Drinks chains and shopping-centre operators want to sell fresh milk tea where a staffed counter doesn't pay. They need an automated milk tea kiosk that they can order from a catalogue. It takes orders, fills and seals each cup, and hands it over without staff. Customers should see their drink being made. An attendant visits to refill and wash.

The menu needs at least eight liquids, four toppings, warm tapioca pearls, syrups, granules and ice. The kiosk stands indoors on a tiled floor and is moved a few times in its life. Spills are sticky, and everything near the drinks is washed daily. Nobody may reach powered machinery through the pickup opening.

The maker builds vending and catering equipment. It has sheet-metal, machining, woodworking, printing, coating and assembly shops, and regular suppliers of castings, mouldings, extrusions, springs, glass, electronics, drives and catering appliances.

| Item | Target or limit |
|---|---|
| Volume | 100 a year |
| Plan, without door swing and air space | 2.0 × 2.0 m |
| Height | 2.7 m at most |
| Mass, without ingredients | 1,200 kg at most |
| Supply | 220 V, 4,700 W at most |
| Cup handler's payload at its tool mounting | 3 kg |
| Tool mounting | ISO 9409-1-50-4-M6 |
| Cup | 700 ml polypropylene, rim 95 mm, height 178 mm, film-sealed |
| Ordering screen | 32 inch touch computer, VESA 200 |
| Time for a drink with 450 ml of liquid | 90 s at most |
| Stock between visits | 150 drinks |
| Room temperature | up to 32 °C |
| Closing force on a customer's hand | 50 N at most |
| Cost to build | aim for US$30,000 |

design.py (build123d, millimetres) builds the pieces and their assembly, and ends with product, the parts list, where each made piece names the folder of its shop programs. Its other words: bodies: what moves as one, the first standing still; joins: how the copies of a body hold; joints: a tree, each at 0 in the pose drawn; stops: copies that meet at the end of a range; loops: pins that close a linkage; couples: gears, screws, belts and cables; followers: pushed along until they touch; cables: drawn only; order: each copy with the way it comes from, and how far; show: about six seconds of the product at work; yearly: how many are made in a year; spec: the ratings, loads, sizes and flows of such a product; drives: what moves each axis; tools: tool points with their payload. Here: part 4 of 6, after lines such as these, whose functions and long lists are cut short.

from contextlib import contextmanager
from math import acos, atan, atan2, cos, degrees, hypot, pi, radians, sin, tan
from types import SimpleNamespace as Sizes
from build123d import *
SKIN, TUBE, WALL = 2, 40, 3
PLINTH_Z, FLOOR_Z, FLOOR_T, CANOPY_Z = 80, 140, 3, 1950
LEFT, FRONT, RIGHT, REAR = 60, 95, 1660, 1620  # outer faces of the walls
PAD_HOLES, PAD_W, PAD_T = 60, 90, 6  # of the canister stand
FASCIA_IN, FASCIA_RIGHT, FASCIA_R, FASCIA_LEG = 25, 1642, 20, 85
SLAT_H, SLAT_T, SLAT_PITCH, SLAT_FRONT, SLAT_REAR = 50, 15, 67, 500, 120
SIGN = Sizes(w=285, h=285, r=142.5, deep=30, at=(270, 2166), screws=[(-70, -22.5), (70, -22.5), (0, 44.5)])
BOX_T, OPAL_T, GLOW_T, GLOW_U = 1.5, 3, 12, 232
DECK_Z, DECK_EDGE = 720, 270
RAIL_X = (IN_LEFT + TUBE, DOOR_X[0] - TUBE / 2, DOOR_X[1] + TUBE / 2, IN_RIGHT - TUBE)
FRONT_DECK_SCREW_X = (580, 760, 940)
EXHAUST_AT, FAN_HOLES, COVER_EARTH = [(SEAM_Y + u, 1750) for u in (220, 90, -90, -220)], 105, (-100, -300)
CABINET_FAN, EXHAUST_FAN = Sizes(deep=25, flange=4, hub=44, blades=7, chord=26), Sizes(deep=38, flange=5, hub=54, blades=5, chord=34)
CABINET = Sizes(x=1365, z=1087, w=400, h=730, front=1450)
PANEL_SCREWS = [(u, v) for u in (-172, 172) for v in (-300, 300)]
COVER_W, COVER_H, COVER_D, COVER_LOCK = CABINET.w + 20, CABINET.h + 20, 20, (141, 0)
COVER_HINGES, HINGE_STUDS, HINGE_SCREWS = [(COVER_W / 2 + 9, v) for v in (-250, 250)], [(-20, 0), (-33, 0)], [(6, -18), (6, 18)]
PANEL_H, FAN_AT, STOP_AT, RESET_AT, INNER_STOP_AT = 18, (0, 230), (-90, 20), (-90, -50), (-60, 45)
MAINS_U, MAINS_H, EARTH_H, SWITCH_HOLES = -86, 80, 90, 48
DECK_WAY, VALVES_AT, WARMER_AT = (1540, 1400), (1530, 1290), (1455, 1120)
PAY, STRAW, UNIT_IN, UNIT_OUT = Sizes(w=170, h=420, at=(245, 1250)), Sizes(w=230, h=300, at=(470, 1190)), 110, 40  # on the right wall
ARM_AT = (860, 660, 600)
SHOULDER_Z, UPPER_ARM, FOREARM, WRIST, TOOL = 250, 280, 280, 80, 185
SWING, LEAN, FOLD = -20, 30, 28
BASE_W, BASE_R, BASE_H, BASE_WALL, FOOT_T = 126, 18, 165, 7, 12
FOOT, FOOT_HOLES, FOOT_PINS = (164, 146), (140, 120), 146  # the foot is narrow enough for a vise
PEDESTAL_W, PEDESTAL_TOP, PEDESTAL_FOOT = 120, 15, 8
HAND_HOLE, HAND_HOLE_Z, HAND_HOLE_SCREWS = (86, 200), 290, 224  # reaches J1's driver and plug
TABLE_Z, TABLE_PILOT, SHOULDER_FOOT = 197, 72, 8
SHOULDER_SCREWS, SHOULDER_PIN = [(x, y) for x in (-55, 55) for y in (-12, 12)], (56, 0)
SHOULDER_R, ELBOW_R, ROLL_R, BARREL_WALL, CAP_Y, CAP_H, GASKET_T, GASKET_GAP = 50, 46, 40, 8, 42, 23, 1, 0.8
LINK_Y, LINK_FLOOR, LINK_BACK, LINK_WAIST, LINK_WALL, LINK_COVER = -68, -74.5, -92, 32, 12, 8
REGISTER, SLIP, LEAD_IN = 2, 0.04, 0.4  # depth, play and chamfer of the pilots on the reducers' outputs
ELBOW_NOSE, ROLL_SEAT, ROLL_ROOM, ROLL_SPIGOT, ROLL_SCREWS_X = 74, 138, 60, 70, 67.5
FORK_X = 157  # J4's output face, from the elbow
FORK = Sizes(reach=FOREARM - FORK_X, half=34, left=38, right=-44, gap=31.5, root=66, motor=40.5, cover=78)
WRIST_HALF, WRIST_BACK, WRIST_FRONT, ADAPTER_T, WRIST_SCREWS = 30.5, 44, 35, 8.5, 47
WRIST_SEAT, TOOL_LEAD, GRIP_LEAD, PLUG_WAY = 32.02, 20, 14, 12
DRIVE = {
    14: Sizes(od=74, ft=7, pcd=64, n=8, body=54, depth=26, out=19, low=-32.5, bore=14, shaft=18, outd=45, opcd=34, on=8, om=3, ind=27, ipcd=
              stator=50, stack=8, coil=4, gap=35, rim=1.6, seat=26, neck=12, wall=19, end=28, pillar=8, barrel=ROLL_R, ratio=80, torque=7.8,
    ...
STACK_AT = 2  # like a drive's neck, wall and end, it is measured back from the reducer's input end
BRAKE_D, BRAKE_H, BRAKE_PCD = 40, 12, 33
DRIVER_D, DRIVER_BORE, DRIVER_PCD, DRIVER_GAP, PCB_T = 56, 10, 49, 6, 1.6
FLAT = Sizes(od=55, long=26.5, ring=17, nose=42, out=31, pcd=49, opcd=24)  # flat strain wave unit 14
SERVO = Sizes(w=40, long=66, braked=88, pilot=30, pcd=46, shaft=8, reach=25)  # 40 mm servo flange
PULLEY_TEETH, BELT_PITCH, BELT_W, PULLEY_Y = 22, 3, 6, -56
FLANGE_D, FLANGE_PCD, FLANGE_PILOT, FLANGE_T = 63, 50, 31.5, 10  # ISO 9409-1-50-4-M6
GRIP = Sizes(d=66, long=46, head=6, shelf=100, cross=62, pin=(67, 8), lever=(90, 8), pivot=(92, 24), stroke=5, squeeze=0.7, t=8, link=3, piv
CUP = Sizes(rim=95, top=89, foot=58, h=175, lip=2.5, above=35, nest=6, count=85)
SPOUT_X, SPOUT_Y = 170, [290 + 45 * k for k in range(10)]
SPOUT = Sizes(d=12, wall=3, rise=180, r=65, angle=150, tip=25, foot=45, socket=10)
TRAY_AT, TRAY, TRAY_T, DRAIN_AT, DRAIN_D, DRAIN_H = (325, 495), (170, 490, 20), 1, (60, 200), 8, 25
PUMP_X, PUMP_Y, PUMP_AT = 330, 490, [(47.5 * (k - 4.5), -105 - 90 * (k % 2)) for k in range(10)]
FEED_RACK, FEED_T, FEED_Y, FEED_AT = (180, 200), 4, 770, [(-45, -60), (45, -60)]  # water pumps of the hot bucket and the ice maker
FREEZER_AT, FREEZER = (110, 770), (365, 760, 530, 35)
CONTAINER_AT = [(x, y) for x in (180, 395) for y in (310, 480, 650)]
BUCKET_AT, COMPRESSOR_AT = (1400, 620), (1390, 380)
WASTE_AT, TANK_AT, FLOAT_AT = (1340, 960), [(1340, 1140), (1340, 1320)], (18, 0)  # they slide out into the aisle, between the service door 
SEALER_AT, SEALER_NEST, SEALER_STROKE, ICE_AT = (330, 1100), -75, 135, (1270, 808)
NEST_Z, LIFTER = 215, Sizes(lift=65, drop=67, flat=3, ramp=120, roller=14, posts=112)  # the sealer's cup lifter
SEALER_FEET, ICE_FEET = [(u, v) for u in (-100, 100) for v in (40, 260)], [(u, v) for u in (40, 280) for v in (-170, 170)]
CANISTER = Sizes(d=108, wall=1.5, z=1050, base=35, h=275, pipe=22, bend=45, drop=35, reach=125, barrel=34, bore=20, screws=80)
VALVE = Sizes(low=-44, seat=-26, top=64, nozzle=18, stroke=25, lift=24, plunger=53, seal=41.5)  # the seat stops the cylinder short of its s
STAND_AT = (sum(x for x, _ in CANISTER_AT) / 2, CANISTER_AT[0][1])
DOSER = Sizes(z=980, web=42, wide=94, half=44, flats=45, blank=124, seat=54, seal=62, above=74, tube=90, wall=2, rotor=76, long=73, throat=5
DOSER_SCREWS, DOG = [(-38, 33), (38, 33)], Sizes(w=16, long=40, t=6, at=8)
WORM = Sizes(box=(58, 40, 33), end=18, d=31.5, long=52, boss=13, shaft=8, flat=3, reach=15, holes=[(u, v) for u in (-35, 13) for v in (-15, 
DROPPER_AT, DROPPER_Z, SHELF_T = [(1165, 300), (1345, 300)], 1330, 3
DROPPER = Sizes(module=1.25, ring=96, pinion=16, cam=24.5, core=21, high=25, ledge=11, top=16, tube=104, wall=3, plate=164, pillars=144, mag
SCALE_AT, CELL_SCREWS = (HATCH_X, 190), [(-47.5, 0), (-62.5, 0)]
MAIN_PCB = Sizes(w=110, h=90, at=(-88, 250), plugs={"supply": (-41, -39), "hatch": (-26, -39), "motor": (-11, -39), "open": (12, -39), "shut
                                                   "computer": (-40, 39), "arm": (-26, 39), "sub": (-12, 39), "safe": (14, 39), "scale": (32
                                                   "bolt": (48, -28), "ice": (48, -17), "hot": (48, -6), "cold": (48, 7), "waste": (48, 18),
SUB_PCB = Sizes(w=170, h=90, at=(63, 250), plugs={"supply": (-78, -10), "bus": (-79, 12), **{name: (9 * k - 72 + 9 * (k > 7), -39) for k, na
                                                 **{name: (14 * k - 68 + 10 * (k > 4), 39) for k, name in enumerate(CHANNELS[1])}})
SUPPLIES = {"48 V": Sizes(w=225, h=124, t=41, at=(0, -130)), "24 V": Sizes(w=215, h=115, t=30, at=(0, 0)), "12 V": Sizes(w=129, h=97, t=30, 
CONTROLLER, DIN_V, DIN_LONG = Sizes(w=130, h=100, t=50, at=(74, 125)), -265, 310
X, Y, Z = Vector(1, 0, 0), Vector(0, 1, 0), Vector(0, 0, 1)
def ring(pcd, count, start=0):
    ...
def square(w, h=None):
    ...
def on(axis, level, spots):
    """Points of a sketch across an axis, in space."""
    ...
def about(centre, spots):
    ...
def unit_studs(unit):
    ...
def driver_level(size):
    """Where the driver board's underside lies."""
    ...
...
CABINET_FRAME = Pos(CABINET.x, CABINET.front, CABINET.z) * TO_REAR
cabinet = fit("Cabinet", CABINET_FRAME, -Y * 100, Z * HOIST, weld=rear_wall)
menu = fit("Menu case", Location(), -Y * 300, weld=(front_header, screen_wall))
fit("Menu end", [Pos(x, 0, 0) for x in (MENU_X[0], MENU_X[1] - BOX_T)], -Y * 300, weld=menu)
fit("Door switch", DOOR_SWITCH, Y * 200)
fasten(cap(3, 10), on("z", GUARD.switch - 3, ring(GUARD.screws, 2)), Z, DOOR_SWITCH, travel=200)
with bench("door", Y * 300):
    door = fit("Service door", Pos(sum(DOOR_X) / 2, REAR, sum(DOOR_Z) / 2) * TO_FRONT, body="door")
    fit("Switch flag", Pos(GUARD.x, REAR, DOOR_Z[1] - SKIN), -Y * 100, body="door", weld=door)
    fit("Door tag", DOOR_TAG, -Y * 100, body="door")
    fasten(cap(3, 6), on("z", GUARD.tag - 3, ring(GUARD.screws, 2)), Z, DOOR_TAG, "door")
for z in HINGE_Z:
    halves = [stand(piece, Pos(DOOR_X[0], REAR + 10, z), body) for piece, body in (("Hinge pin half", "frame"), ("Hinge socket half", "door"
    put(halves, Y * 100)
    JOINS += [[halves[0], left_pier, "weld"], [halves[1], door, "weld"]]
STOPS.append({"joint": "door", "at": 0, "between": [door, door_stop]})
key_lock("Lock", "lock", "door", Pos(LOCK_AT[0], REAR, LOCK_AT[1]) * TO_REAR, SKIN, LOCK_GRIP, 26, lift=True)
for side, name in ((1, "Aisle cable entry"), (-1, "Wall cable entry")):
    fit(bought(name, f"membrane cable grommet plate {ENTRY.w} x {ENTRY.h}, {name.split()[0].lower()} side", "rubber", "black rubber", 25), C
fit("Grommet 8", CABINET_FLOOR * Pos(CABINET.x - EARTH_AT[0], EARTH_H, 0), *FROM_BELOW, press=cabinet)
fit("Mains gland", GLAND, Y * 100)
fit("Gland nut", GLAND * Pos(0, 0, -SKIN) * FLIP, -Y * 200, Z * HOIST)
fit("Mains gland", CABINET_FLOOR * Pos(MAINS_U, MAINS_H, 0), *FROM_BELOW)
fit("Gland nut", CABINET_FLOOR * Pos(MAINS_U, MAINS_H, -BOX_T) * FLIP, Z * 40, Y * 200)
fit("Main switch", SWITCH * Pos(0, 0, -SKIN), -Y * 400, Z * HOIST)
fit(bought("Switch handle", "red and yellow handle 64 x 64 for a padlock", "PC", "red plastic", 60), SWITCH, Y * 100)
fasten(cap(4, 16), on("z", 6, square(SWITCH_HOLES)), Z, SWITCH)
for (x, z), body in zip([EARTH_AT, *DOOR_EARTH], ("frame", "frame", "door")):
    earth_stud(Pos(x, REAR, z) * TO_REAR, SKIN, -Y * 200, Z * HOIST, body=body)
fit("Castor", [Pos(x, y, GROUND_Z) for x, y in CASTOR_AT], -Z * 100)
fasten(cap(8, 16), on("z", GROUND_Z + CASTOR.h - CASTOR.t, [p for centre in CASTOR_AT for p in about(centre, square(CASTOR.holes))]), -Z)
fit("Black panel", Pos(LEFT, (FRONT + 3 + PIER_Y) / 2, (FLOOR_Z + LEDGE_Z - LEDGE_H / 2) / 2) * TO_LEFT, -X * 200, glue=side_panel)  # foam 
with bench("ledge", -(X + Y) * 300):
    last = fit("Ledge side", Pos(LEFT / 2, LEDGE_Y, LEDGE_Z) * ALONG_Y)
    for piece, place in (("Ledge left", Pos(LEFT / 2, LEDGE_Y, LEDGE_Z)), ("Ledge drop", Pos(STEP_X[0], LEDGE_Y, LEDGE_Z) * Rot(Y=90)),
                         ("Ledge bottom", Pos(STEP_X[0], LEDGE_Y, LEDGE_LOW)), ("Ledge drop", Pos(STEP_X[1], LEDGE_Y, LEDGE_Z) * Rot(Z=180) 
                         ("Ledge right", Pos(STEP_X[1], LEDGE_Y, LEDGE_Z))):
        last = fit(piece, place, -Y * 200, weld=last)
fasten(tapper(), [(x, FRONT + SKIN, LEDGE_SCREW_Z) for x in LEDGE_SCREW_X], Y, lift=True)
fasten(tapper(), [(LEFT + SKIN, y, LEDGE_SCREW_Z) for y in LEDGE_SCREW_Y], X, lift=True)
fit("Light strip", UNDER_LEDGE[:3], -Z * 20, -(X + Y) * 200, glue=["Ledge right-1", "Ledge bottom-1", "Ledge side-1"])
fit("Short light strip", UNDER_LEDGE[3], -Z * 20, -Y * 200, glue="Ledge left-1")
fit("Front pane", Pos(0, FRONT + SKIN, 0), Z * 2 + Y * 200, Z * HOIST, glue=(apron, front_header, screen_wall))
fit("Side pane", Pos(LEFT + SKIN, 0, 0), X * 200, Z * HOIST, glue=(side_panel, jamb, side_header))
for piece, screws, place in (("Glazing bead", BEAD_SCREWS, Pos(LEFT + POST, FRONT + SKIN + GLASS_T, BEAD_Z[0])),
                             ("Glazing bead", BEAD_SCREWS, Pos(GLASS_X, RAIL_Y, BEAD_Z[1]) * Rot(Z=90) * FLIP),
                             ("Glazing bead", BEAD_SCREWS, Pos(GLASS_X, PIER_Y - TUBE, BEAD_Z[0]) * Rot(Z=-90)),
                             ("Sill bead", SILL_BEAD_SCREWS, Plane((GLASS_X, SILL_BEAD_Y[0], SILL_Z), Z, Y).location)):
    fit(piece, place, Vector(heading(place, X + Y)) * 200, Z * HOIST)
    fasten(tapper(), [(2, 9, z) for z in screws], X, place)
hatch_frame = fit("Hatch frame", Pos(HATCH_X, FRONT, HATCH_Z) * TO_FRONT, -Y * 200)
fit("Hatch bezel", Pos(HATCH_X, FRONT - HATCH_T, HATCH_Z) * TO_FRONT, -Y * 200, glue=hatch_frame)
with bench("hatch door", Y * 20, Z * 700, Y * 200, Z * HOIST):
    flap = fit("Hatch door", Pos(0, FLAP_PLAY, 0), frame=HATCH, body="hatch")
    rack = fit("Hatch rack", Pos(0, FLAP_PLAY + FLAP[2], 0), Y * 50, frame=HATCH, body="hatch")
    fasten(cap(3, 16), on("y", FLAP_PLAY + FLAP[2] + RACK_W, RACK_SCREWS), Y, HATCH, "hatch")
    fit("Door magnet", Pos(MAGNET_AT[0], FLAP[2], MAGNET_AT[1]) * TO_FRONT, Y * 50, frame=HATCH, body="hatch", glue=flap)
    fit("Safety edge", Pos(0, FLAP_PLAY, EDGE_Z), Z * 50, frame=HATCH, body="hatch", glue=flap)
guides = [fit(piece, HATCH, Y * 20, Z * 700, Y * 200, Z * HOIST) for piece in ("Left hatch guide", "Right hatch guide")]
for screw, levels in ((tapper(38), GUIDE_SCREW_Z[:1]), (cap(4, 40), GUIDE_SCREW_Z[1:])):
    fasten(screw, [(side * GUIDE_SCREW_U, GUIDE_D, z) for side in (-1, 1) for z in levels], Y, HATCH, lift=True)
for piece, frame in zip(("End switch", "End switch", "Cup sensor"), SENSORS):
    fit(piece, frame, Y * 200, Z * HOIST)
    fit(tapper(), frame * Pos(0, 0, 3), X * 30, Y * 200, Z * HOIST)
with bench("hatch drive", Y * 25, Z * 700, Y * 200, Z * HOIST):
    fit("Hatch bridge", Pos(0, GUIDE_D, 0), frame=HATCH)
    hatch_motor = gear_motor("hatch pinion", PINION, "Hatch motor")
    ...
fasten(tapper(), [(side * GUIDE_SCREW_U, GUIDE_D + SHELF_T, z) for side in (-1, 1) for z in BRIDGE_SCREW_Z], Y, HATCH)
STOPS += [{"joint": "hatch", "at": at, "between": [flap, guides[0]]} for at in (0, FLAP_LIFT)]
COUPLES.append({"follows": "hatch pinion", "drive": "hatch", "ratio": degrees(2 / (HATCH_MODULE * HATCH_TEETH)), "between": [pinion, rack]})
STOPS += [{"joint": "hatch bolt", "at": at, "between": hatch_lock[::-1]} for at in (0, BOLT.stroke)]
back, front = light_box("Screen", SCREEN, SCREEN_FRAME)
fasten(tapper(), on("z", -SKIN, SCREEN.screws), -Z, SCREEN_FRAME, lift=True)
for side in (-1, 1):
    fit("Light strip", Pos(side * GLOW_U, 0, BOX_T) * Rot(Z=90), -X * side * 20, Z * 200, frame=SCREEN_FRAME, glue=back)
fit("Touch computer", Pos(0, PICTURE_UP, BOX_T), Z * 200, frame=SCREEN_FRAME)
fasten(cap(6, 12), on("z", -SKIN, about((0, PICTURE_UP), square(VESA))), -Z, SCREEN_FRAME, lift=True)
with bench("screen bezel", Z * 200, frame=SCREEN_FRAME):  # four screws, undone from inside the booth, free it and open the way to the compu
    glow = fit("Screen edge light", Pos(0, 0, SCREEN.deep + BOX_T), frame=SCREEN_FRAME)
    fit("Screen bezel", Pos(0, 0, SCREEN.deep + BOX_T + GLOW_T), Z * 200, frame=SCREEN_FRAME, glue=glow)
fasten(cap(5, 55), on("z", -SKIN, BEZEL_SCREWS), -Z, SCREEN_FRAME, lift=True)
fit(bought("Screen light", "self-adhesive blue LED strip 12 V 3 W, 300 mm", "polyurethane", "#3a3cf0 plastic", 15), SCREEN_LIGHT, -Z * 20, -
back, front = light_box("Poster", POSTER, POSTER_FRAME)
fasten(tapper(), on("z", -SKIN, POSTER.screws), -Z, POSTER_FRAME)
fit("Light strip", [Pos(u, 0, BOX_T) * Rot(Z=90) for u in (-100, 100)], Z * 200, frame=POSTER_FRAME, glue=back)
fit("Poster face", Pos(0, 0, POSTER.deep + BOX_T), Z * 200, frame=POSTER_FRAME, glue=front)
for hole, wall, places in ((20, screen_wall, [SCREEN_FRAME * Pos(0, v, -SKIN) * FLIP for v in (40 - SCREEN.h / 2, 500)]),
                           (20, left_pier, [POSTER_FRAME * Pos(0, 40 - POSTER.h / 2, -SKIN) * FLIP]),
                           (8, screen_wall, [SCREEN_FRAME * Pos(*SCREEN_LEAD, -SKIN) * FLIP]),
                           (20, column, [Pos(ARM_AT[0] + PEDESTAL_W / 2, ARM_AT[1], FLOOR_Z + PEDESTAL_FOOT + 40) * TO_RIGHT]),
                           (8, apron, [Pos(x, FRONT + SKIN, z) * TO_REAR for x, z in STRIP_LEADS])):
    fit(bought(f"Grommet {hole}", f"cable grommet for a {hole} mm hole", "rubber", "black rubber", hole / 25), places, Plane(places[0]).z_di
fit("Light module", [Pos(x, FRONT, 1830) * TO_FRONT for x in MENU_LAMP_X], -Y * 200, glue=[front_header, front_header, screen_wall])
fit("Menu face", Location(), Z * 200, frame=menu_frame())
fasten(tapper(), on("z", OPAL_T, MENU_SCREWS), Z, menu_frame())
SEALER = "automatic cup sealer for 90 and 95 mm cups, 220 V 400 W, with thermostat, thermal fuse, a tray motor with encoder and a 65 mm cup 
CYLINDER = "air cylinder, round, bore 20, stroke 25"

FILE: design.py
bought("Float switch", "float switch 24 V, push-in", "PP", "white plastic", 15)
bought("Hot bucket", "hot bucket 16 l, 220 V 1800 W, with thermostat, thermal fuse, boil-dry cut-out and level switch", "stainless steel", "stainless steel", 5500)
bought("Pearl warmer", "pearl warmer 4 l with a bottom outlet, 220 V 200 W, with thermostat and thermal fuse", "stainless steel", "stainless steel", 2400)
bought("Compressor", "oil-free air compressor with 4 l tank and filter, 220 V 400 W, on rubber feet", "steel", "#2a4d8f paint", 12000)
bought("Valve block", "two 5/2 solenoid valves on a manifold, 24 V 3 W", "aluminium", "aluminium", 320)
bought("Pump", "peristaltic pump 24 V 15 W, 15 ml/s, for 6 x 9 silicone tube", "PC and steel", "white plastic", 380)
bought("Ice maker", "ice maker and dispenser 18 l, 220 V 380 W, with a dispense input, a water level switch and a drain", "steel", BLACK, 46000, threads=threads(6, on("z", 0, ICE_FEET), Z, 14))
bought("Sealer", SEALER, "steel", "#3a1c14 paint", 18000, threads=threads(6, on("z", 0, SEALER_FEET), Z, 14))
bought("Sealer hood", SEALER, "steel", "#f3e2bd paint", 4500)
bought("Sealer panel", SEALER, "ABS", "#c4ced6 plastic", 100)
bought("Sealer guard", SEALER, "ABS", "#c81e14 plastic", 13)
bought("Film reel", SEALER, "PP", "#c81e14 plastic", 500)
bought("Sealer tray", SEALER, "stainless steel", "stainless steel", 900)
bought("Sealer lifter", SEALER, "stainless steel", "stainless steel", 300)
bought("Nozzle valve", "screw-in nozzle M20 x 1.5 with a silicone cross-slit valve, opens at 0.1 bar", "PP", "white plastic", 3, threads=threads(20, [(0, 0, 0)], Z, 7, True))
bought("Air cylinder", CYLINDER, "stainless steel", "stainless steel", 130, threads=threads(22, [(0, 0, 0)], -Z, 12, True))
bought("Air piston", CYLINDER, "stainless steel", "bright steel", 50, threads=threads(8, [(0, 0, -13)], -Z, 17, True))
bought("Load cell", "single-point load cell 3 kg", "aluminium", "aluminium", 32, threads=threads(4, on("z", 16, ring(15, 2)), -Z, 14) + threads(5, on("z", 0, CELL_SCREWS), Z, 14))
bought("Topping cylinder", "clear food hopper tube 2 l, 90 mm, with a collar", "copolyester", "clear", 250)
bought("Granule box", "clear food hopper tube 650 ml, 90 mm, with a collar", "copolyester", "clear", 100)
bought("Cup stack", "sleeve of 85 PP cups", "PP", "#c9d8e6 plastic", 1450, prop=True)
bought("Nut M12", "ISO4035 M12")
bought("Washer M12", "ISO7089 M12")

COLD = Pos(*FREEZER_AT, FLOOR_Z)
BARREL_AT = [(FREEZER[3] + 150, FREEZER[3] + 75 + 141 * k) for k in range(4)]
with bench("cold store", X * 430, Z * HOIST):
    freezer = fit("Freezer", COLD, rests=floors[0])
    fit("Barrel", [Pos(x, y, FREEZER[3]) for x, y in BARREL_AT], X * 500, frame=COLD, rests=freezer)
    fit("Freezer door", Pos(FREEZER[0], 0, 0), X * 100, frame=COLD)  # it opens to the aisle on its own hinges
for x, y in CONTAINER_AT:
    drips = fit("Drip jug" if (x, y) == CONTAINER_AT[-1] else "Container", Pos(x, y, FLOOR_Z), X * (640 - x), Y * 60, Z * HOIST, rests=floors[0])
DRIP_FLOAT = place_of(drips) * Pos(*FLOAT_AT, 225)
fit("Float switch", DRIP_FLOAT, press=drips)

FEED_PUMPS = [FEED * Pos(u, v, FEED_T) for u, v in FEED_AT]
fit("Pump", FEED_PUMPS, -X * 120, Z * HOIST)
fasten(cap(4, 8), [point(pump, u, v, 3) for pump in FEED_PUMPS for u, v in ring(68, 2)], -X, lift=True)

# Decks, dressed on the bench
DECK = Pos(0, 0, DECK_Z)
PUMPS = [Pos(PUMP_X, PUMP_Y + y, DECK_Z - SKIN + z) * TO_RIGHT for y, z in PUMP_AT]
with bench("left deck"):
    deck = fit("Left deck", DECK)
    fit("Pump rack", Pos(PUMP_X, PUMP_Y, DECK_Z - SKIN), -Z * 100, weld=deck)
    clinch(4, deck, [SCALE_AT], -SKIN, DECK)
    fit("Load cell", Pos(*SCALE_AT, DECK_Z))
    fasten(cap(5, 12), on("z", DECK_Z - SKIN, about(SCALE_AT, CELL_SCREWS)), -Z)
    fasten(grub(4, 8), [(*SCALE_AT, DECK_Z - 6.5)], -Z)  # overload stop, set 0.5 below the cell
    fit("Pickup platter", Pos(*SCALE_AT, DECK_Z + 16))
    fasten(cap(4, 12), on("z", DECK_Z + 21, about(SCALE_AT, ring(15, 2))), Z)
    with bench("spouts", Z * 100):
        feet = fit("Spout foot", [Pos(SPOUT_X, y, DECK_Z) for y in SPOUT_Y])
        fit("Spout", [Pos(SPOUT_X, y, DECK_Z + SPOUT.foot - SPOUT.socket) for y in SPOUT_Y], weld=feet)  # TIG
    fasten("Washer M12", [(SPOUT_X, y, DECK_Z - SKIN) for y in SPOUT_Y], -Z)
    fasten("Nut M12", [(SPOUT_X, y, DECK_Z - SKIN - 2.5) for y in SPOUT_Y], -Z)
    fit("Pump", PUMPS, X * 300)
    fasten(tapper(), [point(pump, u, v, 3) for pump in PUMPS for u, v in ring(68, 2)], X)
    with bench("drip tray", Z * 30, X * 400):
        tray = fit("Drip tray", frame := Pos(*TRAY_AT, DECK_Z), rests=deck)
        fit("Tray end", [Pos(0, y, 0) for y in (-TRAY[1] / 2 - TRAY_T, TRAY[1] / 2)], frame=frame, weld=tray)
        fit("Drain spigot", Pos(*DRAIN_AT, TRAY_T - DRAIN_H), frame=frame, weld=tray)
    SEALING = Pos(*SEALER_AT, DECK_Z)
    sealer = [stand("Sealer", SEALING), stand("Sealer tray", SEALING, "sealer tray"), stand("Sealer lifter", SEALING, "sealer lifter"),
              *[stand("Sealer " + name, SEALING) for name in ("hood", "panel", "guard")], *[stand("Film reel", SEALING * Pos(x, 0, 580)) for x in (-170, 170)]]
    put(sealer, Z * 100)
    fasten(cap(6, 12), on("z", DECK_Z - SKIN, about(SEALER_AT, SEALER_FEET)), -Z)
joint("sealer tray", "slide", "frame", SEALING * Pos(0, 25, 201), Y, [0, SEALER_STROKE])
STOPS += [{"joint": "sealer tray", "at": at, "between": sealer[1::-1]} for at in (0, SEALER_STROKE)]
drive("sealer tray", sealer[:2], 30, 60, 120)
joint("sealer lifter", "slide", "sealer tray", SEALING * Pos(*LIFTER_POSTS[0], NEST_Z - CUP.h + LIFTER.lift), Z, [-LIFTER.drop, 0])
FOLLOWERS = [{"joint": "sealer lifter", "between": [sealer[2], sealer[0]], "toward": -1}]

with bench("right deck"):
    deck = fit("Right deck", DECK)
    clinch(5, deck, spots_of(TOPPING_RACK, rack_feet(5)) + spots_of(PEARL_RACK, rack_feet(1)), -SKIN, DECK)
    fit(bought("Grommet 32", "cable grommet for a 32 mm hole", "rubber", "black rubber", 2), Pos(*DECK_WAY, DECK_Z), press=deck)
    fit("Valve block", Pos(*VALVES_AT, DECK_Z))
    fasten(tapper(), on("z", DECK_Z + 3, about(VALVES_AT, ring(66, 2))), Z)
with bench("front deck"):
    clinch(5, fit("Front deck", DECK), spots_of(GRANULE_RACK, rack_feet(2)), -SKIN, DECK)
fasten(tapper(), on("z", DECK_Z, deck_screws(RAIL_X) + [(x, DECK_EDGE - TUBE / 2) for x in FRONT_DECK_SCREW_X]), Z, travel=HOIST)

# Cooling: room air comes in low at the rear and leaves through four fans high in the right wall; the ice maker's condenser blows out through its own duct
bought("Exhaust fan", "axial fan 120 x 120 x 38, 24 V 6.7 W, 185 m3/h", "PBT", DARK, 304)
bought("Fan guard", "wire finger guard for a 120 mm fan", "steel", "chrome", 23)
bought("Duct seal", "self-adhesive D-section strip 14 x 12, closed-cell EPDM foam", "foam", "black rubber", 40)
EXHAUSTS = [Pos(RIGHT, y, z) * TO_RIGHT for y, z in EXHAUST_AT]
for number, frame in enumerate(EXHAUSTS, 1):
    fan_guard(frame)  # its screws stand through the wall and locate the fan
    with bench(f"exhaust {number}", -Z * 100, Y * HOIST, frame=frame):
        fit("Exhaust fan", Pos(0, 0, -SKIN) * FLIP, frame=frame)
        fan_guard(inlet := frame * Pos(0, 0, -SKIN - EXHAUST_FAN.deep) * FLIP)
        fan_nuts(inlet, EXHAUST_FAN.flange)
    fan_nuts(frame, SKIN + EXHAUST_FAN.flange, Y * HOIST)
fit("Duct seal", DUCT_MOUTH * TO_LEFT, -X * 100, Z * HOIST, glue=(*duct, posts[2]))
fit("Ice maker", Pos(*ICE_AT, DECK_Z), -X * 50, Z * HOIST)  # pushed back against the seal
fit(cap(6, 12), [Pos(x, y, DECK_Z - SKIN) * FLIP for x, y in about(ICE_AT, ICE_FEET)], -Z * 80, -X * 500, Z * HOIST)

# What stands under the right deck slides in from the aisle once the ice maker is screwed down
for piece, (x, y) in (("Compressor", COMPRESSOR_AT), ("Hot bucket", BUCKET_AT), *[("Water tank", at) for at in TANK_AT], ("Waste tank", WASTE_AT)):
    waste = fit(piece, Pos(x, y, FLOOR_Z + 85 * (piece == "Compressor")), Z * 10 + Y * (1100 - y) * (y < WASTE_AT[1]), X * (920 - x), Z * HOIST, rests=floors[1])
WASTE_FLOAT = place_of(waste) * Pos(*FLOAT_AT, 430)
fit("Float switch", WASTE_FLOAT, Z * 85, -X * 450, Z * HOIST, press=waste)

# Electrical cabinet
PANEL, COVER = CABINET_FRAME * Pos(0, 0, BOX_T + PANEL_H), Pos(CABINET.x, REAR + COVER_D - BOX_T, CABINET.z) * TO_REAR
DIN_AT = {"fuses": ("Fuse row", -141), "hatch relay": ("Safety relay", -117), "breaker": ("Breaker", MAINS_U), "K1": ("Contactor", -44), "K2": ("Contactor", 2),
          "stop relay": ("Safety relay", 37), "terminals": ("Terminal row", 101)}
CASES = {f"Supply {volts}": case for volts, case in SUPPLIES.items()} | {"Arm controller": CONTROLLER}
for (name, case), what, grams in zip(CASES.items(), ("enclosed power supply 48 V 600 W", "enclosed power supply 24 V 350 W", "enclosed power supply 12 V 100 W",
                                                     "six-axis motion controller with CAN and brake chopper, 48 V 10 W"), (950, 760, 340, 520)):
    bought(name, what, "aluminium", "aluminium", grams, threads=threads(4, on("z", 0, case_screws(case)), Z, 7))
bought("Din rail", "top-hat rail EN 60715 35 x 7.5, 310 long", "steel", "zinc steel", 100)
bought("Breaker", "residual-current circuit breaker with overload trip, 220 V 25 A 30 mA, two poles, rail clip", "PA6", "white plastic", 220)
bought("Contactor", "contactor 25 A at 48 V DC, coil 24 V, with a mirror contact, rail clip", "PA6", "grey plastic", 380)
bought("Safety relay", "two-channel safety relay 24 V, with reset and feedback loop and four 6 A contacts, two of them delayed 0.3 s, rail clip", "PA6", "yellow plastic", 180)
bought("Terminal row", "terminal block with a fuse for each branch and earth ways, 220 V 32 A, rail clip", "PA6", "grey plastic", 200)
bought("Fuse row", "terminal block with four 5 x 20 fuses and their return ways, 48 V 16 A, rail clip", "PA6", "grey plastic", 70)
bought("Stop button", "emergency stop button 22 mm, two break contacts", "PA6", "red plastic", 50, threads=threads(22, [(0, 0, 0)], -Z, 16, True))
bought("Mains gland", "cable gland M20 with strain relief", "PA6", DARK, 12, threads=threads(20, [(0, 0, 0)], -Z, 10, True, 1.5))
bought("Gland nut", "lock nut M20 x 1.5", "PA6", DARK, 2, threads=threads(20, [(0, 0, 0)], Z, 5, pitch=1.5))
bought("Reset switch", "key switch 22 mm, spring return, one make contact", "PA6", DARK, 60, threads=threads(22, [(0, 0, 0)], -Z, 16, True))
COVER_HINGE, LOCK_NUT = "cabinet hinge 60 mm for a surface door, fixed from inside", bought("Lock nut M5", "ISO7040 M5")
bought("Cover hinge block", COVER_HINGE, "zinc", BLACK, 170, threads=threads(5, on("y", -COVER_D - 5, HINGE_SCREWS), Y, 12))
bought("Cover hinge leaf", COVER_HINGE, "zinc", BLACK, 55, threads=threads(5, on("y", -5, HINGE_STUDS), -Y, 10, True))
with bench("panel", Z * 400, frame=PANEL):
    clinch(3, fit("Mounting panel", PANEL), [p for board in (MAIN_PCB, SUB_PCB) for p in about(board.at, board_holes(board))], -SKIN, PANEL)
    for name, case in CASES.items():
        fit(name, Pos(*case.at, 0), Z * 100, frame=PANEL)
        fasten(cap(4, 8), on("z", -SKIN, about(case.at, case_screws(case))), -Z, PANEL)
    rail = fit("Din rail", Pos(0, DIN_V, 0), Z * 100, frame=PANEL)
    fasten(tapper(), on("z", 1, about((0, DIN_V), ring(270, 2))), Z, PANEL)
    for name, u in DIN_AT.values():
        fit(name, Pos(u, DIN_V, 0), X * 400, frame=PANEL, clamp=rail)  # its sprung clip goes on and off from the front
    for name, board in (("Main board", MAIN_PCB), ("Sub board", SUB_PCB)):
        fasten(pillar(3, 8), on("z", 0, about(board.at, board_holes(board))), Z, PANEL)
        fit(name, Pos(*board.at, 8), Z * 100, frame=PANEL)
        fasten(cap(3, 6), on("z", 8 + PCB_T, about(board.at, board_holes(board))), Z, PANEL)
fasten(tapper(), on("z", 0, PANEL_SCREWS), -Z, CABINET_FRAME, lift=True)
INNER_STOP = CABINET_FRAME * Pos(CABINET.w / 2, *INNER_STOP_AT) * Rot(Y=90)  # for the attendant in the aisle
fit("Stop button", INNER_STOP, -X * 200, Z * HOIST)
fit("Panel nut M22", INNER_STOP * Pos(0, 0, -BOX_T) * FLIP, X * 42, Y * 400)
with bench("cabinet cover", X * 9, Y * 100):
    cover = fit("Cabinet cover", Pos(CABINET.x, REAR + COVER_D, CABINET.z) * TO_FRONT, body="cover")
    joint("cover", "hinge", "frame", Pos(CABINET.x + COVER_HINGES[0][0], REAR + COVER_D + 5, CABINET.z + COVER_HINGES[0][1]), -Z, [0, 180], after={"cover lock": 90}, holds_by="hand")
    fan(COVER * Pos(*FAN_AT, BOX_T), BOX_T, body="cover")
    earth_stud(COVER * Pos(*COVER_EARTH, BOX_T), BOX_T, -Y * 100, body="cover")
    for piece, at in (("Stop button", STOP_AT), ("Reset switch", RESET_AT)):
        fit(piece, Pos(*at, BOX_T), Z * 100, frame=COVER, body="cover")
        fasten("Panel nut M22", [(*at, 0)], -Z, COVER, "cover", 80)
    key_lock("Cover lock", "cover lock", "cover", COVER * Pos(*COVER_LOCK, BOX_T) * Rot(Z=180), BOX_T, COVER_D + SKIN, 16)
    HINGE_FRAMES = [Pos(x, REAR + COVER_D + 5, z) for x, z in about((CABINET.x, CABINET.z), COVER_HINGES)]
    for frame in HINGE_FRAMES:
        put([stand("Cover hinge block", frame), stand("Cover hinge leaf", frame, "cover")], Y * 100)
        fasten(LOCK_NUT, on("y", -5 - BOX_T, HINGE_STUDS), -Y, frame, "cover")
STOPS.append({"joint": "cover", "at": 0, "between": [cover, rear_wall]})
for frame in HINGE_FRAMES:
    fasten(cap(5, 12), on("y", -COVER_D - 5 - SKIN, HINGE_SCREWS), -Y, frame, lift=True)
for piece, what, grams, unit in (("Payment unit", "note, coin, card and QR payment unit with a locked cash box, 24 V 15 W", 6500, PAY),
                                 ("Straw outlet", "straw dispenser for 250 straws 12 x 210, with a lock, 24 V 5 W", 3500, STRAW)):
    bought(piece, what, "steel", BLACK, grams, threads=threads(5, on("z", 0, unit_studs(unit)), -Z, 12, True))
    fit(piece, frame := Pos(RIGHT, *unit.at) * TO_RIGHT, X * 200)
    fit(LOCK_NUT, [frame * Pos(u, v, -SKIN) * FLIP for u, v in unit_studs(unit)], -X * 140, Z * HOIST)

# Canisters: TIG welded. The lifted plunger lets syrup in at its side port; on its way down it shuts the port and drives 5 ml through the nozzle's valve,
# which the canister's head (0.06 bar) can't open
with bench("canister stand"):
    foot = fit("Stand foot", Pos(*STAND_AT, DECK_Z))
    post = fit("Stand post", Pos(*STAND_AT, DECK_Z + PAD_T) * UPRIGHT, weld=foot)
    fit("Stand top", Pos(*STAND_AT, CANISTER.z), weld=post)
fit(cap(6, 14), [Pos(x, y, DECK_Z + PAD_T) for x, y in about(STAND_AT, square(PAD_HOLES))], Z * 40, -Y * 100, Z * HOIST)
for number, frame in enumerate(CANISTER_FRAMES, 1):
    name, barrel = f"plunger {number}", frame * Pos(CANISTER.reach, 0, 5 - CANISTER.drop - CANISTER.bend)
    with bench(f"canister {number}", Z * 2, -Y * 70, Z * HOIST):
        base = fit("Canister base", frame)
        wall = fit("Canister", Pos(0, 0, CANISTER.base), frame=frame, weld=base)
        pipe = fit("Canister pipe", Pos(0, 0, 5) * FLIP, -Z * 50, frame=frame, weld=base)
        seat = fit("Plunger barrel", Location(), X * 50, frame=barrel, weld=pipe)
        fit("Nozzle valve", Pos(0, 0, VALVE.low), -Z * 50, frame=barrel)
        with bench(name + " drive"):
            unit = [stand(piece, barrel * Pos(0, 0, VALVE.top - VALVE.lift * (body == name)) * Rot(Z=-90), body) for piece, body in (("Air cylinder", "frame"), ("Air piston", name))]
            put(unit, Z * 100)
            plunger = fit("Plunger", Pos(0, 0, VALVE.seat - 1), -Z * 50, frame=barrel, body=name)
            fit(o_ring(16, 2), Pos(0, 0, VALVE.seat - 1 + VALVE.seal), -Z * 50, frame=barrel, body=name)
    for side in (-1, 1):
        fit(cap(5, 12), frame * Pos(0, side * CANISTER.screws / 2, -PAD_T) * FLIP, -Z * 20, -Y * side * 50, Z * HOIST)
    fit("Canister lid", Pos(0, 0, CANISTER.base + CANISTER.h), frame=frame, rests=wall)
    joint(name, "slide", "frame", barrel * Pos(0, 0, VALVE.top + 10), Z, [0, VALVE.lift])
    STOPS += [{"joint": name, "at": 0, "between": [plunger, seat]}, {"joint": name, "at": VALVE.lift, "between": unit[::-1]}]
    drive(name, unit, 150, 185, 100)

# Rotary dosers: five for toppings, two for granules, and one under the pearl warmer
WORM_MOTOR = "worm gear motor 24 V 10 rpm, 3.5 N m, 0.6 A, 58 x 40, shaft 8 mm, with encoder and suppression capacitor"
bought("Worm motor", WORM_MOTOR, "zinc", "zinc steel", 390, threads=threads(4, on("z", 0, WORM.holes), -Z, 6))
bought("Worm motor shaft", WORM_MOTOR, "steel", "bright steel", 19)
DOSER_MOTORS = []
for rack, frame, count, rotor, jar, high in (("Topping rack", TOPPING_RACK, 5, "Doser rotor", "Topping cylinder", DOSER.tall), ("Granule rack", GRANULE_RACK, 2, "Granule rotor", "Granule box", DOSER.short),
                                             ("Pearl rack", PEARL_RACK, 1, "Doser rotor", "Pearl warmer", None)):
    sockets = {}
    with bench(rack.lower(), Z * 10, Plane(frame).x_dir * 38, Z * 740, Y * 40, Z * HOIST):
        web = fit(rack, frame)
        for y in doser_row(count):
            DOSER_MOTORS.append(motor := frame * Plane((-DOSER.web - SHELF_T, y, 0), Z, X).location)
            name = f"doser {len(DOSER_MOTORS)}"
            clinch(5, web, [(v, u) for u, v in DOSER_SCREWS], 0, motor)
            put(unit := [stand("Worm motor", motor), stand("Worm motor shaft", motor, name)], -Z * 100, frame=motor)
            fasten(cap(4, 8), on("z", SHELF_T, WORM.holes), Z, motor)
            fit("Drive dog", Pos(0, 0, DOG.at), Z * 120, frame=motor, body=name)
            fasten(grub(3, 5), [(WORM.flat + 5, 0, DOG.at + DOG.t / 2)], X, motor, name)
            with bench(name + " valve", X * 150, frame=frame):
                sockets[y] = fit("Doser body", Pos(0, y, 0), frame=frame)
                fit(o_ring(82, 2), Pos(0, y, DOSER.seal), frame=frame)
                fit("Doser seat", Pos(0, y, 0), -Z * 120, frame=frame, press=sockets[y])
                fit(rotor, Pos(0, 0, DOG.at), -Z * 120, frame=motor, body=name)
            fasten(cap(5, 50), on("x", DOSER.web - 40, about((y, 0), DOSER_SCREWS)), X, frame, travel=120)
            joint(name, "hinge", "frame", motor)
            drive(name, unit, 3.5, 7, 60)
    fit(cap(5, 8), [Pos(u, v, DECK_Z + SHELF_T - DOSER.z) for u, v in rack_feet(count)], Z * 40, X * 90, Z * HOIST, frame=frame)
    for y in sorted(sockets, key=abs, reverse=True):
        moves = (Z * 25, X * 110 - Y * y / 2.5, Z * HOIST) if high else ()
        tube = fit(jar, Pos(0, y, DOSER.seat), *moves, frame=frame, rests=sockets[y])  # the O-ring grips it too
        if high:
            fit("Hopper lid", Pos(0, y, DOSER.seat + high), *moves, frame=frame, rests=tube)

# Cup droppers: one cam is driven, and the ring turns the other three
with bench("droppers", Y * 10, Z * HOIST):
    shelf = fit("Dropper shelf", Pos(0, 0, DROPPER_Z))
    clinch(4, shelf, [p for centre in DROPPER_AT for p in about(centre, ring(DROPPER.pillars, 4))], DROPPER_Z - SHELF_T)
    for number, centre in enumerate(DROPPER_AT, 1):
        frame, name = Pos(*centre, DROPPER_Z), f"dropper {number}"
        cams = [frame * Pos(u, v, 0) * Rot(Z=degrees(atan2(-v, -u))) for u, v in CAM_AT]
        drive(name, unit := gear_motor(name, cams[0] * Pos(0, 0, -SHELF_T)), 0.7, 1.4, 210)
        driven = fit("Driven cam", cams[0], body=name)
        idle = [fit("Dropper cam", cam, body=f"{name} cam {k}") for k, cam in enumerate(cams[1:], 2)]
        gear = fit("Dropper ring", frame, body=name + " ring")
        joint(name + " ring", "hinge", "frame", frame * Pos(0, 0, DROPPER.top + 4))
        COUPLES.append({"follows": name + " ring", "drive": name, "ratio": -DROPPER.pinion / DROPPER.ring, "between": [gear, driven]})
        for k, cam in enumerate(idle, 2):
            joint(f"{name} cam {k}", "hinge", "frame", place_of(cam))
            COUPLES.append({"follows": f"{name} cam {k}", "drive": name + " ring", "ratio": -DROPPER.ring / DROPPER.pinion, "between": [cam, gear]})
        fasten(pillar(4, DROPPER.high), on("z", 0, ring(DROPPER.pillars, 4)), Z, frame)
        top = fit("Dropper plate", Pos(0, 0, DROPPER.high), frame=frame)
        fasten(cap(4, 8), on("z", DROPPER.high + SHELF_T, ring(DROPPER.pillars, 4)), Z, frame)
        fit("Cup magazine", Pos(0, 0, DROPPER.top + 0.5), frame=frame, glue=top)
fit(tapper(), [Pos(x, SHELF_Y + SHELF_T, z) * TO_REAR for x, z in SHELF_SCREWS], Y * 20, -X * 400, Z * HOIST)
fit("Cup stack", [Pos(x, y, DROPPER_Z + DROPPER.ledge) for x, y in DROPPER_AT])  # in use, loaded half a sleeve at a time with the loft lid aside


# The arm: built on the bench from the base out, then lowered onto its pedestal
made(ALUMINIUM, RED, "Arm base", "Shoulder", "Upper arm", "Upper arm cover", "Elbow", "Roll barrel", "Forearm", "Wrist", "Wrist adapter")
made(ALUMINIUM, BLACK, "Turntable", *[f"Joint ring {size}" for size in DRIVE])
made(ALUMINIUM, "aluminium", "Motor plate", "Trunnion", "Tool flange", "Gripper body", "Gripper head", "Crosshead", "Finger")
made("PA12", RED, "Shoulder cap", "Elbow cap", "Belt cover", "Cable cover")
made("rubber NBR", "black rubber", "Shoulder gasket", "Elbow gasket")
made("stainless steel 303", "stainless steel", *[f"Rotor shaft {size}" for size in DRIVE])
made("brass C260", "brass", "Gripper link")
made(STAINLESS, "stainless steel", *[f"Cable sleeve {size}" for size in DRIVE])
made("FR4", "green", "Joint driver board")
for size, s in DRIVE.items():
    unit = f"strain wave reducer, hollow unit {size}, {s.ratio} to 1, {s.torque} N m, bore {s.bore}"
    motor = f"frameless torque motor {s.stator} x {s.stack}, bore {s.seat}, {s.motor} N m, 48 V"
    bought(f"Reducer {size}", unit, "alloy steel", "grey steel", s.grams[0])
    bought(f"Reducer output {size}", unit, "bearing steel", "bright steel", s.grams[1], threads=threads(s.om, on("z", s.out, ring(s.opcd, s.on)), -Z, 1.5 * s.om))
    bought(f"Reducer input {size}", unit, "alloy steel", "bright steel", s.grams[2], threads=threads(3, on("z", s.low, ring(s.ipcd, 6)), Z, 4.5))
    bought(f"Stator {size}", motor, "laminated silicon steel and copper", "copper", s.grams[3])
    bought(f"Rotor {size}", motor, "steel ring with neodymium magnets", "nickel", s.grams[4])
for axis, ratio, torque in (("J5", 80, 5.4), ("J6", 50, 3.7)):
    unit = f"strain wave reducer, flat unit 14 with crossed roller bearing, {ratio} to 1, {torque} N m"
    bought(f"{axis} reducer", unit, "alloy steel", "grey steel", 250)
    bought(f"{axis} reducer output", unit, "bearing steel", "bright steel", 55, threads=threads(3, on("z", 0, ring(FLAT.opcd, 6)), -Z, 7))
    bought(f"{axis} reducer input", unit, "alloy steel", "bright steel", 35)
BRAKE = "spring-applied brake 0.6 N m, 48 V 5 W, bore 12, 40 x 12"
ENCODER = "multi-turn absolute magnetic encoder, ring and reader, 18 bit, bore 11 H6, with a Wiegand counter that keeps the turns without power"
WRIST_SERVO = "servo motor 50 W, 48 V, 0.16 N m, 40 mm flange, with CAN drive and multi-turn absolute encoder"
BRAKED_SERVO = "servo motor 50 W, 48 V, 0.16 N m, 40 mm flange, with spring-applied brake 0.3 N m, CAN drive and multi-turn absolute encoder"
ACTUATOR = "linear servo actuator 48 V 8 W, 300 N, stroke 5, self-locking, with CAN drive, force control and encoder"
bought("Brake", BRAKE, "steel", "blackened steel", 85)
bought("Brake disc", BRAKE, "steel", "steel", 12)
bought("Encoder ring", ENCODER, "steel", "blackened steel", 9)
bought("Encoder reader", ENCODER, "FR4", "green", 9)
bought("Wrist servo", WRIST_SERVO, "aluminium", BLACK, 330, threads=threads(3, on("z", 0, ring(SERVO.pcd, 4, 45)), -Z, 7))
bought("Wrist servo shaft", WRIST_SERVO, "steel", "bright steel", 25)
bought("Braked servo", BRAKED_SERVO, "aluminium", BLACK, 480, threads=threads(3, on("z", 0, ring(SERVO.pcd, 4, 45)), -Z, 7))
bought("Braked servo shaft", BRAKED_SERVO, "steel", "bright steel", 25)
bought("Tool plug", "keyed snap-in plug M8, four poles, on its lead", "PA6", DARK, 3)
bought("Angled tool plug", "keyed snap-in plug M8, angled, four poles, on its lead", "PA6", DARK, 4)
bought("Sleeve bush", "plastic flanged plain bush 8 x 10 x 3", "PA6", "grey plastic", 0.2)
bought("Gripper actuator", ACTUATOR, "steel", "zinc steel", 110, threads=threads(3, on("z", 0, ring(22, 2, 90)), -Z, 6))
bought("Gripper rod", ACTUATOR, "stainless steel", "bright steel", 12, threads=threads(3, [(0, 0, GRIP.cross - GRIP.long)], -Z, 8))
bought("Pulley", "timing pulley HTD 3M, 22 teeth, bore 8", "aluminium", "aluminium", 10, threads=threads(3, [(8, 0, 11.5)], -X, 4.5))
bought("Wrist belt", "timing belt HTD 231-3M, 3 mm pitch, 6 wide", "rubber", "black rubber", 4)
bought("Fork plug", "blanking plug 42 mm", "rubber", "black rubber", 5)
bought("Finger sleeve", "silicone sleeve for an 8 mm square finger", "silicone", "#d8d8d8 plastic", 4)
bought("Cup", "PP cup 700 ml, 95 mm rim", "PP", "#c9d8e6 plastic", 17, prop=True)
bought("Pivot screw", "precision shoulder screw 6 x 8.5, M5", "stainless steel", "stainless steel", 4, threads=threads(5, [(0, 0, -GRIP.pivot_screw)], -Z, 7.5, True))
bought("Link screw", "precision shoulder screw 4 x 3.3, M3", "stainless steel", "stainless steel", 2, threads=threads(3, [(0, 0, -GRIP.link_screw)], -Z, 4.5, True))
for name, number in (("Tail bearing", 6801), ("Wrist bearing", 6804)):
    for half in ("inner", "outer"):
        bought(f"{name} {half}", f"BEARING {number}")

Z_TO_X, Z_TO_RIGHT, Z_TO_LEFT = Rot(Y=90), Rot(X=90), Rot(X=-90)  # the arm's right is -Y
BASE = Pos(ARM_AT) * Rot(Z=-90)
LINK1 = BASE * Pos(0, 0, SHOULDER_Z) * Rot(Z=SWING)
LINK2 = LINK1 * Rot(Y=-90 - LEAN)
LINK3 = LINK2 * Pos(UPPER_ARM, 0, 0) * Rot(Y=90 + FOLD)
LINK4 = LINK3 * Pos(FORK_X, 0, 0)
LINK5 = LINK4 * Pos(FORK.reach, 0, 0) * Rot(Y=LEAN - FOLD)
LINK6 = LINK5 * Pos(WRIST, 0, 0)
SEATS = {"J1": BASE * Pos(0, 0, BASE_H), "J2": LINK1 * Pos(0, seat_y(20), 0) * Z_TO_RIGHT,
         "J3": LINK3 * Pos(0, seat_y(17), 0) * Z_TO_RIGHT, "J4": LINK3 * Pos(ROLL_SEAT, 0, 0) * Z_TO_X}
SIZE = {"J1": 17, "J2": 20, "J3": 17, "J4": 14}
OPEN, LET_GO = GRIP.stroke - GRIP.squeeze, 130

def build_drive(name, link, body, other, turn, peak, speed, brake=False):
    """Builds a drive into its link on body; its output, turned by turn, belongs to the other body."""
    size, frame, spin = SIZE[name], SEATS[name], name + " rotor"
    s = DRIVE[size]
    back = frame * Pos(0, 0, s.low - s.end) * FLIP
    bearing = [stand("Tail bearing " + half, frame * Pos(0, 0, s.low - s.wall - 5), owner) for half, owner in (("outer", body), ("inner", spin))]
    put(bearing, Z * 120, frame=frame)
    stator = fit(f"Stator {size}", Pos(0, 0, s.low - STACK_AT), Z * 120, frame=frame, body=body, glue=link)
    with bench(name + " core", Z * 160, frame=frame):
        unit = [stand(f"Reducer {size}", frame, body), stand(f"Reducer output {size}", frame * Rot(Z=turn), other), stand(f"Reducer input {size}", frame, spin)]
        put(unit, Z * 100, frame=frame)
        shaft = fit(f"Rotor shaft {size}", Pos(0, 0, s.low), -Z * 60, frame=frame, body=spin, press=bearing[1])
        fasten(cap(3, s.neck + 4), on("z", s.low - s.neck, ring(s.ipcd, 3)), -Z, frame, spin)
        rotor = fit(f"Rotor {size}", Pos(0, 0, s.low - STACK_AT), -Z * 80, frame=frame, body=spin, glue=shaft)
    JOINS.append([bearing[0], link, "glue"])  # retaining compound
    if name != "J1":
        fit(f"Joint ring {size}", Location(), Z * 60, frame=frame, body=body)
    fasten(cap(3, 16), on("z", s.ft + 2 * (name != "J1"), ring(s.pcd, s.n)), Z, frame, body)
    fit(bought(f"Lip seal {size}", f"V-ring seal for a {s.body} mm shaft", "rubber NBR", "black rubber", 3), Pos(0, 0, s.out - REGISTER), Z * 40, frame=frame, body=body, press=unit[0])
    if brake:
        put([stand("Brake", back, body), stand("Brake disc", back, spin)], Z * 80, frame=back)
        fasten(cap(3, 16), on("z", BRAKE_H, ring(BRAKE_PCD, 3, 60)), Z, back, body, 80)
    fit("Encoder ring", Pos(0, 0, s.pillar - 6.5), Z * 130, frame=back, body=spin, press=shaft)  # against a shoulder, which sets its gap
    spots = ring(DRIVER_PCD, 3)
    fasten(pillar(3, s.pillar), on("z", 0, spots), Z, back, body, 130)
    reader = fit("Encoder reader", Pos(0, 0, s.pillar), Z * 130, frame=back, body=body)
    fit("Sleeve bush", Pos(0, 0, s.pillar + PCB_T), Z * 130, frame=back, body=body, press=reader)  # keeps the cable sleeve's free end off the shaft
    fasten(pillar(3, DRIVER_GAP), on("z", s.pillar + PCB_T, spots), Z, back, body, 130)
    fit("Joint driver board", Pos(0, 0, driver_level(size)) * FLIP, -Z * 130, frame=frame, body=body)
    fasten(cap(3, 6), on("z", driver_level(size) - PCB_T, spots), -Z, frame, body, 130)
    joint(spin, "hinge", body, frame)
    COUPLES.append({"follows": spin, "drive": name, "ratio": s.ratio * (1 if name == "J2" else -1), "between": [unit[2], unit[1 if body != name else 0]], "unit": True})
    drive(name, [stator, rotor], s.torque, peak, speed, brake=brake)


def screw_on(name, body, turn):
    """Screws a link to a drive's output, and bonds the cable sleeve into it."""
    s, frame, floor = DRIVE[SIZE[name]], SEATS[name], LINK_Y - LINK_FLOOR
    fasten(cap(s.om, 4 + 2 * s.om), on("z", s.out + floor, ring(s.opcd, s.on, turn)), Z, frame, body, 180)
    fit(f"Cable sleeve {SIZE[name]}", Pos(0, 0, s.out + floor) * FLIP, Z * 300, frame=frame, body=body, glue={"J1": "Turntable-1", "J2": "Upper arm-1", "J4": "Forearm-1"}[body])


def close_barrel(name, r, link, body):
    frame = link * Pos(0, CAP_Y, 0) * Z_TO_LEFT
    fit(name + " gasket", Location(), Z * 60, frame=frame, body=body)
    fit(name + " cap", Pos(0, 0, GASKET_GAP), Z * 60, frame=frame, body=body)
    fasten(cap(3, 16), on("z", GASKET_GAP + 9, ring(2 * r - BARREL_WALL, 4, 45)), Z, frame, body)


def flat_reducer(name, frame, body, spin, ratio, turn, way):
    unit = [stand(name + " reducer", frame, body), stand(name + " reducer output", frame * Rot(Z=turn), name), stand(name + " reducer input", frame, spin)]
    put(unit, way * 80, frame=frame)
    fasten(cap(3, 20), on("z", FLAT.ring / 2 - FLAT.long + way.Z * (FLAT.ring / 2 - 3), ring(FLAT.pcd, 6)), way, frame, body)
    joint(spin, "hinge", body, frame)
    COUPLES.append({"follows": spin, "drive": name, "ratio": -ratio, "between": [unit[2], unit[1]], "unit": True})
    return unit


def wrist_servo(piece, frame, body, spin, grip):
    unit = [stand(piece, frame, body), stand(piece + " shaft", frame, spin)]
    put(unit, -Z * 80, frame=frame)
    fasten(cap(3, grip + 5), on("z", grip, ring(SERVO.pcd, 4, 45)), Z, frame, body)
    return unit


# The ranges are those of the bare arm; the controller's zones, which keep it off the decks and walls, are left out
joint("J1", "hinge", "frame", SEATS["J1"], Z, [-175 - SWING, 175 - SWING])
joint("J2", "hinge", "J1", LINK2, Y, [LEAN - 50, LEAN + 130])
joint("J3", "hinge", "J2", LINK3, Y, [-120 - FOLD, 50 - FOLD])
joint("J4", "hinge", "J3", LINK4, X, [-175, 175])
joint("J5", "hinge", "J4", LINK5, Y, [-120 - LEAN + FOLD, 120 - LEAN + FOLD])
joint("J6", "hinge", "J5", LINK6, X, [-180, 180])
fit(dowel(6, 20), [Pos(u, v, -11) for u, v in ring(FOOT_PINS, 2)], frame=BASE, press="Pedestal pad-1")
with bench("arm"):
    build_drive("J1", fit("Arm base", BASE), "frame", "J1", SWING, 50, 176, brake=True)
    table = fit("Turntable", SEATS["J1"] * Pos(0, 0, DRIVE[17].out) * Rot(Z=SWING), body="J1")
    screw_on("J1", "J1", SWING)
    fit(dowel(5, 16), Pos(*SHOULDER_PIN, TABLE_Z - SHOULDER_Z - 9), frame=LINK1, body="J1", press=table)
    with bench("shoulder"):
        build_drive("J2", fit("Shoulder", LINK1, body="J1"), "J1", "J2", 90 + LEAN, 80, 176, brake=True)
    fasten(cap(5, 16), on("z", TABLE_Z - SHOULDER_Z + SHOULDER_FOOT, SHOULDER_SCREWS), Z, LINK1, "J1", 140)
    fit("Upper arm", Location(), -Y * 80, frame=LINK2, body="J2")
    screw_on("J2", "J2", 90 + LEAN)
    close_barrel("Shoulder", SHOULDER_R, LINK1, "J1")  # each cap goes on after its cable is threaded and plugged
    with bench("elbow", Y * 100, frame=LINK3):
        build_drive("J3", fit("Elbow", LINK3, body="J3"), "J3", "J2", 90 + FOLD, 50, 148, brake=True)
        with bench("roll", X * 80, frame=LINK3):
            build_drive("J4", fit("Roll barrel", SEATS["J4"], body="J3"), "J3", "J4", 0, 12, 237)
            fork = fit("Forearm", Location(), X * 80, frame=LINK4, body="J4")
            screw_on("J4", "J4", 0)
        for p, way in radial(ROLL_R - 2, ROLL_SCREWS_X - ROLL_SEAT):
            fasten(cap(4, 8), [p], way, SEATS["J4"], "J3")
    screw_on("J3", "J2", 90 + FOLD)
    close_barrel("Elbow", ELBOW_R, LINK3, "J3")
    fit("Upper arm cover", Pos(0, LINK_BACK, 0), -Y * 60, frame=LINK2, body="J2")
    fasten(cap(3, 10), on("y", LINK_BACK - LINK_COVER + 3.5, LINK_SCREWS), -Y, LINK2, "J2")

    fit("Fork plug", Pos(FORK.root, 0, 0) * Z_TO_X, X * 120, frame=LINK4, body="J4", press=fork)
    wrist = fit("Wrist", Location(), X * 120, frame=LINK5, body="J5")
    flat_reducer("J5", LINK4 * Pos(FORK.reach, REGISTER - WRIST_HALF, 0) * Z_TO_LEFT, "J4", "J5 input", 80, LEAN - FOLD, -Z)
    fasten(cap(3, 8), on("y", -25.5, ring(FLAT.opcd, 6)), Y, LINK5, "J5", 100)
    NOSE, FLANGE = LINK5 * Pos(WRIST_FRONT, 0, 0) * Z_TO_X, LINK6 * Pos(-FLANGE_T, 0, 0) * Z_TO_X
    with bench("J6 motor", Z * 100, frame=NOSE):  # a finger plugs it in through the empty bearing seat
        fit("Wrist adapter", NOSE, body="J5")
        roll_servo = wrist_servo("Wrist servo", NOSE, "J5", "J6 rotor", 5)
    fasten(cap(3, 16), on("z", ADAPTER_T + 1, square(WRIST_SCREWS)), Z, NOSE, "J5")
    bearing = [stand("Wrist bearing " + half, LINK5 * Pos(0, WRIST_HALF - 7, 0) * Z_TO_LEFT, owner) for half, owner in (("outer", "J5"), ("inner", "J4"))]
    with bench("trunnion", Y * 60, frame=LINK4):  # the bearing is pressed on by its inner ring, then passes the cheek's bore and slides into the wrist
        trunnion = fit("Trunnion", Pos(FORK.reach, 0, 0) * Z_TO_LEFT, -Y * 60, frame=LINK4, body="J4")
        put(bearing, -Y * 60, frame=LINK4)
        JOINS.append([trunnion, bearing[1], "press"])
    JOINS.append([bearing[0], wrist, "glue"])  # retaining compound
    fasten(cap(3, 8), on("y", FORK.left + 3, about((FORK.reach, 0), ring(42, 3))), Y, LINK4, "J4")
    with bench("J5 motor", -Y * 120, frame=LINK4):
        fit("Motor plate", Pos(0, FORK.right - 3, 0), frame=LINK4, body="J4")
        servo = wrist_servo("Braked servo", LINK4 * Pos(FORK.motor, FORK.right, 0) * Z_TO_RIGHT, "J4", "J5 rotor", 3)
    fasten(cap(3, 8), on("y", FORK.right - 3, MOTOR_PLATE_SCREWS), -Y, LINK4, "J4")
    pulleys = []
    for x, body in ((FORK.motor, "J5 rotor"), (FORK.reach, "J5 input")):
        hub = LINK4 * Pos(x, PULLEY_Y, 0) * Z_TO_RIGHT
        pulleys.append(fit("Pulley", Location(), Z * 40, frame=hub, body=body))
        fasten(grub(3, 4), [(SERVO.shaft / 2 + 3.5, 0, 11.5)], X, hub, body)
    belt = stand("Wrist belt", LINK4 * Pos((FORK.motor + FORK.reach) / 2, PULLEY_Y - 1.5, 0) * Z_TO_RIGHT, "J4")
    ORDER[-1].append({"put": [belt], "in_place": "wound"})  # an endless belt: it goes on with the second pulley, and its teeth are left out
    joint("J5 rotor", "hinge", "J4", place_of(servo[0]))
    COUPLES.append({"follows": "J5 rotor", "drive": "J5 input", "between": pulleys, "belt": belt})
    drive("J5", servo, 5.4, 12, 237)
    for piece, y, side in (("Belt cover", FORK.right, -1), ("Cable cover", FORK.left, 1)):
        fit(piece, Pos(0, y, 0), Y * side * 60, frame=LINK4, body="J4")
        fasten(cap(3, 8), on("y", y + 3 * side, FORK_COVER_SCREWS), Y * side, LINK4, "J4")

    JOINS.append([flat_reducer("J6", FLANGE, "J5", "J6 rotor", 50, 0, Z)[2], roll_servo[1], "glue"])  # on the shaft's flat, with retaining compound
    drive("J6", roll_servo, 3.7, 8, 400)
    flange = fit("Tool flange", Location(), Z * 40, frame=FLANGE, body="J6")
    fasten(cap(3, 10), on("z", 4, ring(FLAT.opcd, 6)), Z, FLANGE, "J6")
    fit(dowel(6, 12), Pos(FLANGE_PCD / 2, 0, FLANGE_T - 7), Z * 40, frame=FLANGE, body="J6", press=flange)

    HAND = LINK6 * Z_TO_X
    fit("Gripper body", Location(), Z * 40, frame=HAND, body="J6")
    fasten(cap(6, 16), on("z", 8, ring(FLANGE_PCD, 4, 45)), Z, HAND, "J6", 80)
    with bench("gripper head", X * 80, frame=LINK6):
        fit("Gripper head", LINK6, body="J6")
        actuator = [stand(piece, HAND * Pos(0, 0, GRIP.long), body) for piece, body in (("Gripper actuator", "J6"), ("Gripper rod", "grip"))]
        put(actuator, -X * 80, frame=LINK6)
        fasten(cap(3, 10), on("x", GRIP.long + GRIP.head, ring(22, 2)), X, LINK6, "J6", 80)
    fasten(cap(4, 12), on("x", GRIP.long + GRIP.head, ring(FLANGE_PCD, 4)), X, LINK6, "J6", 80)
    fit("Crosshead", Location(), X * 60, frame=LINK6, body="grip")
    fasten(cap(3, 16), [(GRIP.cross + 10, 0, 0)], X, LINK6, "grip", 60)
    TOOL_PLUGS = LINK5 * Pos(TOOL_LEAD, 0, SERVO.w / 2), HAND * Pos(0, 15, GRIP_LEAD) * Z_TO_LEFT
    for piece, frame, body, case in zip(("Angled tool plug", "Tool plug"), TOOL_PLUGS, ("J5", "J6"), (roll_servo[0], actuator[0])):
        fit(piece, Location(), Z * 80, frame=frame, body=body, press=case)
    # As drawn the sleeves just touch the cup; the actuator draws them up to 4 further a side, until the cup's wall pushes back with 8 N
    joint("grip", "slide", "J6", LINK6 * Pos(GRIP.long, 0, 0), X, [-GRIP.squeeze, OPEN])
    STOPS += [{"joint": "grip", "at": at, "between": actuator[::-1]} for at in (-GRIP.squeeze, OPEN)]
    drive("grip", actuator, 300, 400, 15)
    for side, hand in ((1, "left"), (-1, "right")):
        pin, lever, pivot = ((u, side * v) for u, v in (GRIP.pin, GRIP.lever, GRIP.pivot))
        claw = LINK6 * Pos(TOOL, 0, 0) * Rot(X=90 - 90 * side)
        finger = fit("Finger", claw, Z * 80, body=hand + " finger")
        sleeve = stand("Finger sleeve", LINK6 * Pos(TOOL, 0, 0) * Rot(Z=90 * side - 25), hand + " finger")
        ORDER[-1].append({"put": [sleeve], "along": finger})
        JOINS.append([sleeve, finger, "press"])
        fasten("Pivot screw", [(*pivot, GRIP.pivot_screw - GRIP.t / 2)], Z, LINK6, "J6")
        fit("Gripper link", Pos(*pin, GRIP.t / 2), Z * 80, frame=LINK6, body=hand + " link")
        for spot, body in ((pin, "grip"), (lever, hand + " finger")):
            fasten("Link screw", [(*spot, GRIP.t / 2 + GRIP.link_screw)], Z, LINK6, body)
        joint(hand + " finger", "hinge", "J6", LINK6 * Pos(*pivot, 0))
        joint(hand + " link", "hinge", "grip", LINK6 * Pos(*pin, GRIP.t / 2))
        LOOPS.append({"between": [hand + " link", hand + " finger"], "at": point(LINK6, *lever, GRIP.t / 2), "axis": heading(LINK6, Z)})
for side in (-1, 1):
    fit(cap(8, 25), [Pos(u, v, FOOT_T) for u, v in square(*FOOT_HOLES) if v * side > 0], Z * 40, Y * side * 12, -X * 450, Z * HOIST, frame=BASE)
cup = fit("Cup", LINK6 * Pos(TOOL, 0, CUP.above), body="cup")
joint("cup", "slide", "J6", LINK6 * Pos(TOOL, 0, 0), X, [0, LET_GO], comes_out=True, after={"grip": OPEN}, holds_by=[sleeve, cup])  # it leaves between the open fingers

frame = Pos(ARM_AT[0], ARM_AT[1] + PEDESTAL_W / 2, FLOOR_Z + PEDESTAL_FOOT + HAND_HOLE_Z) * TO_REAR
fit("Pedestal cover", frame, Y * 500, Z * HOIST)
fit(cap(4, 8), [frame * Pos(u, v, SKIN) for u, v in ring(HAND_HOLE_SCREWS, 2, 90)], Y * 500, Z * HOIST)


# Canopy: welded and dressed aside, lifted on and bolted to the head rails
SIGN_FRAME = Pos(SIGN.at[0], FASCIA_IN - SLAT_T, SIGN.at[1]) * TO_FRONT
bought("Downlight", "LED downlight 12 V 5 W, 70 mm cut-out", "aluminium", "white plastic", 110)
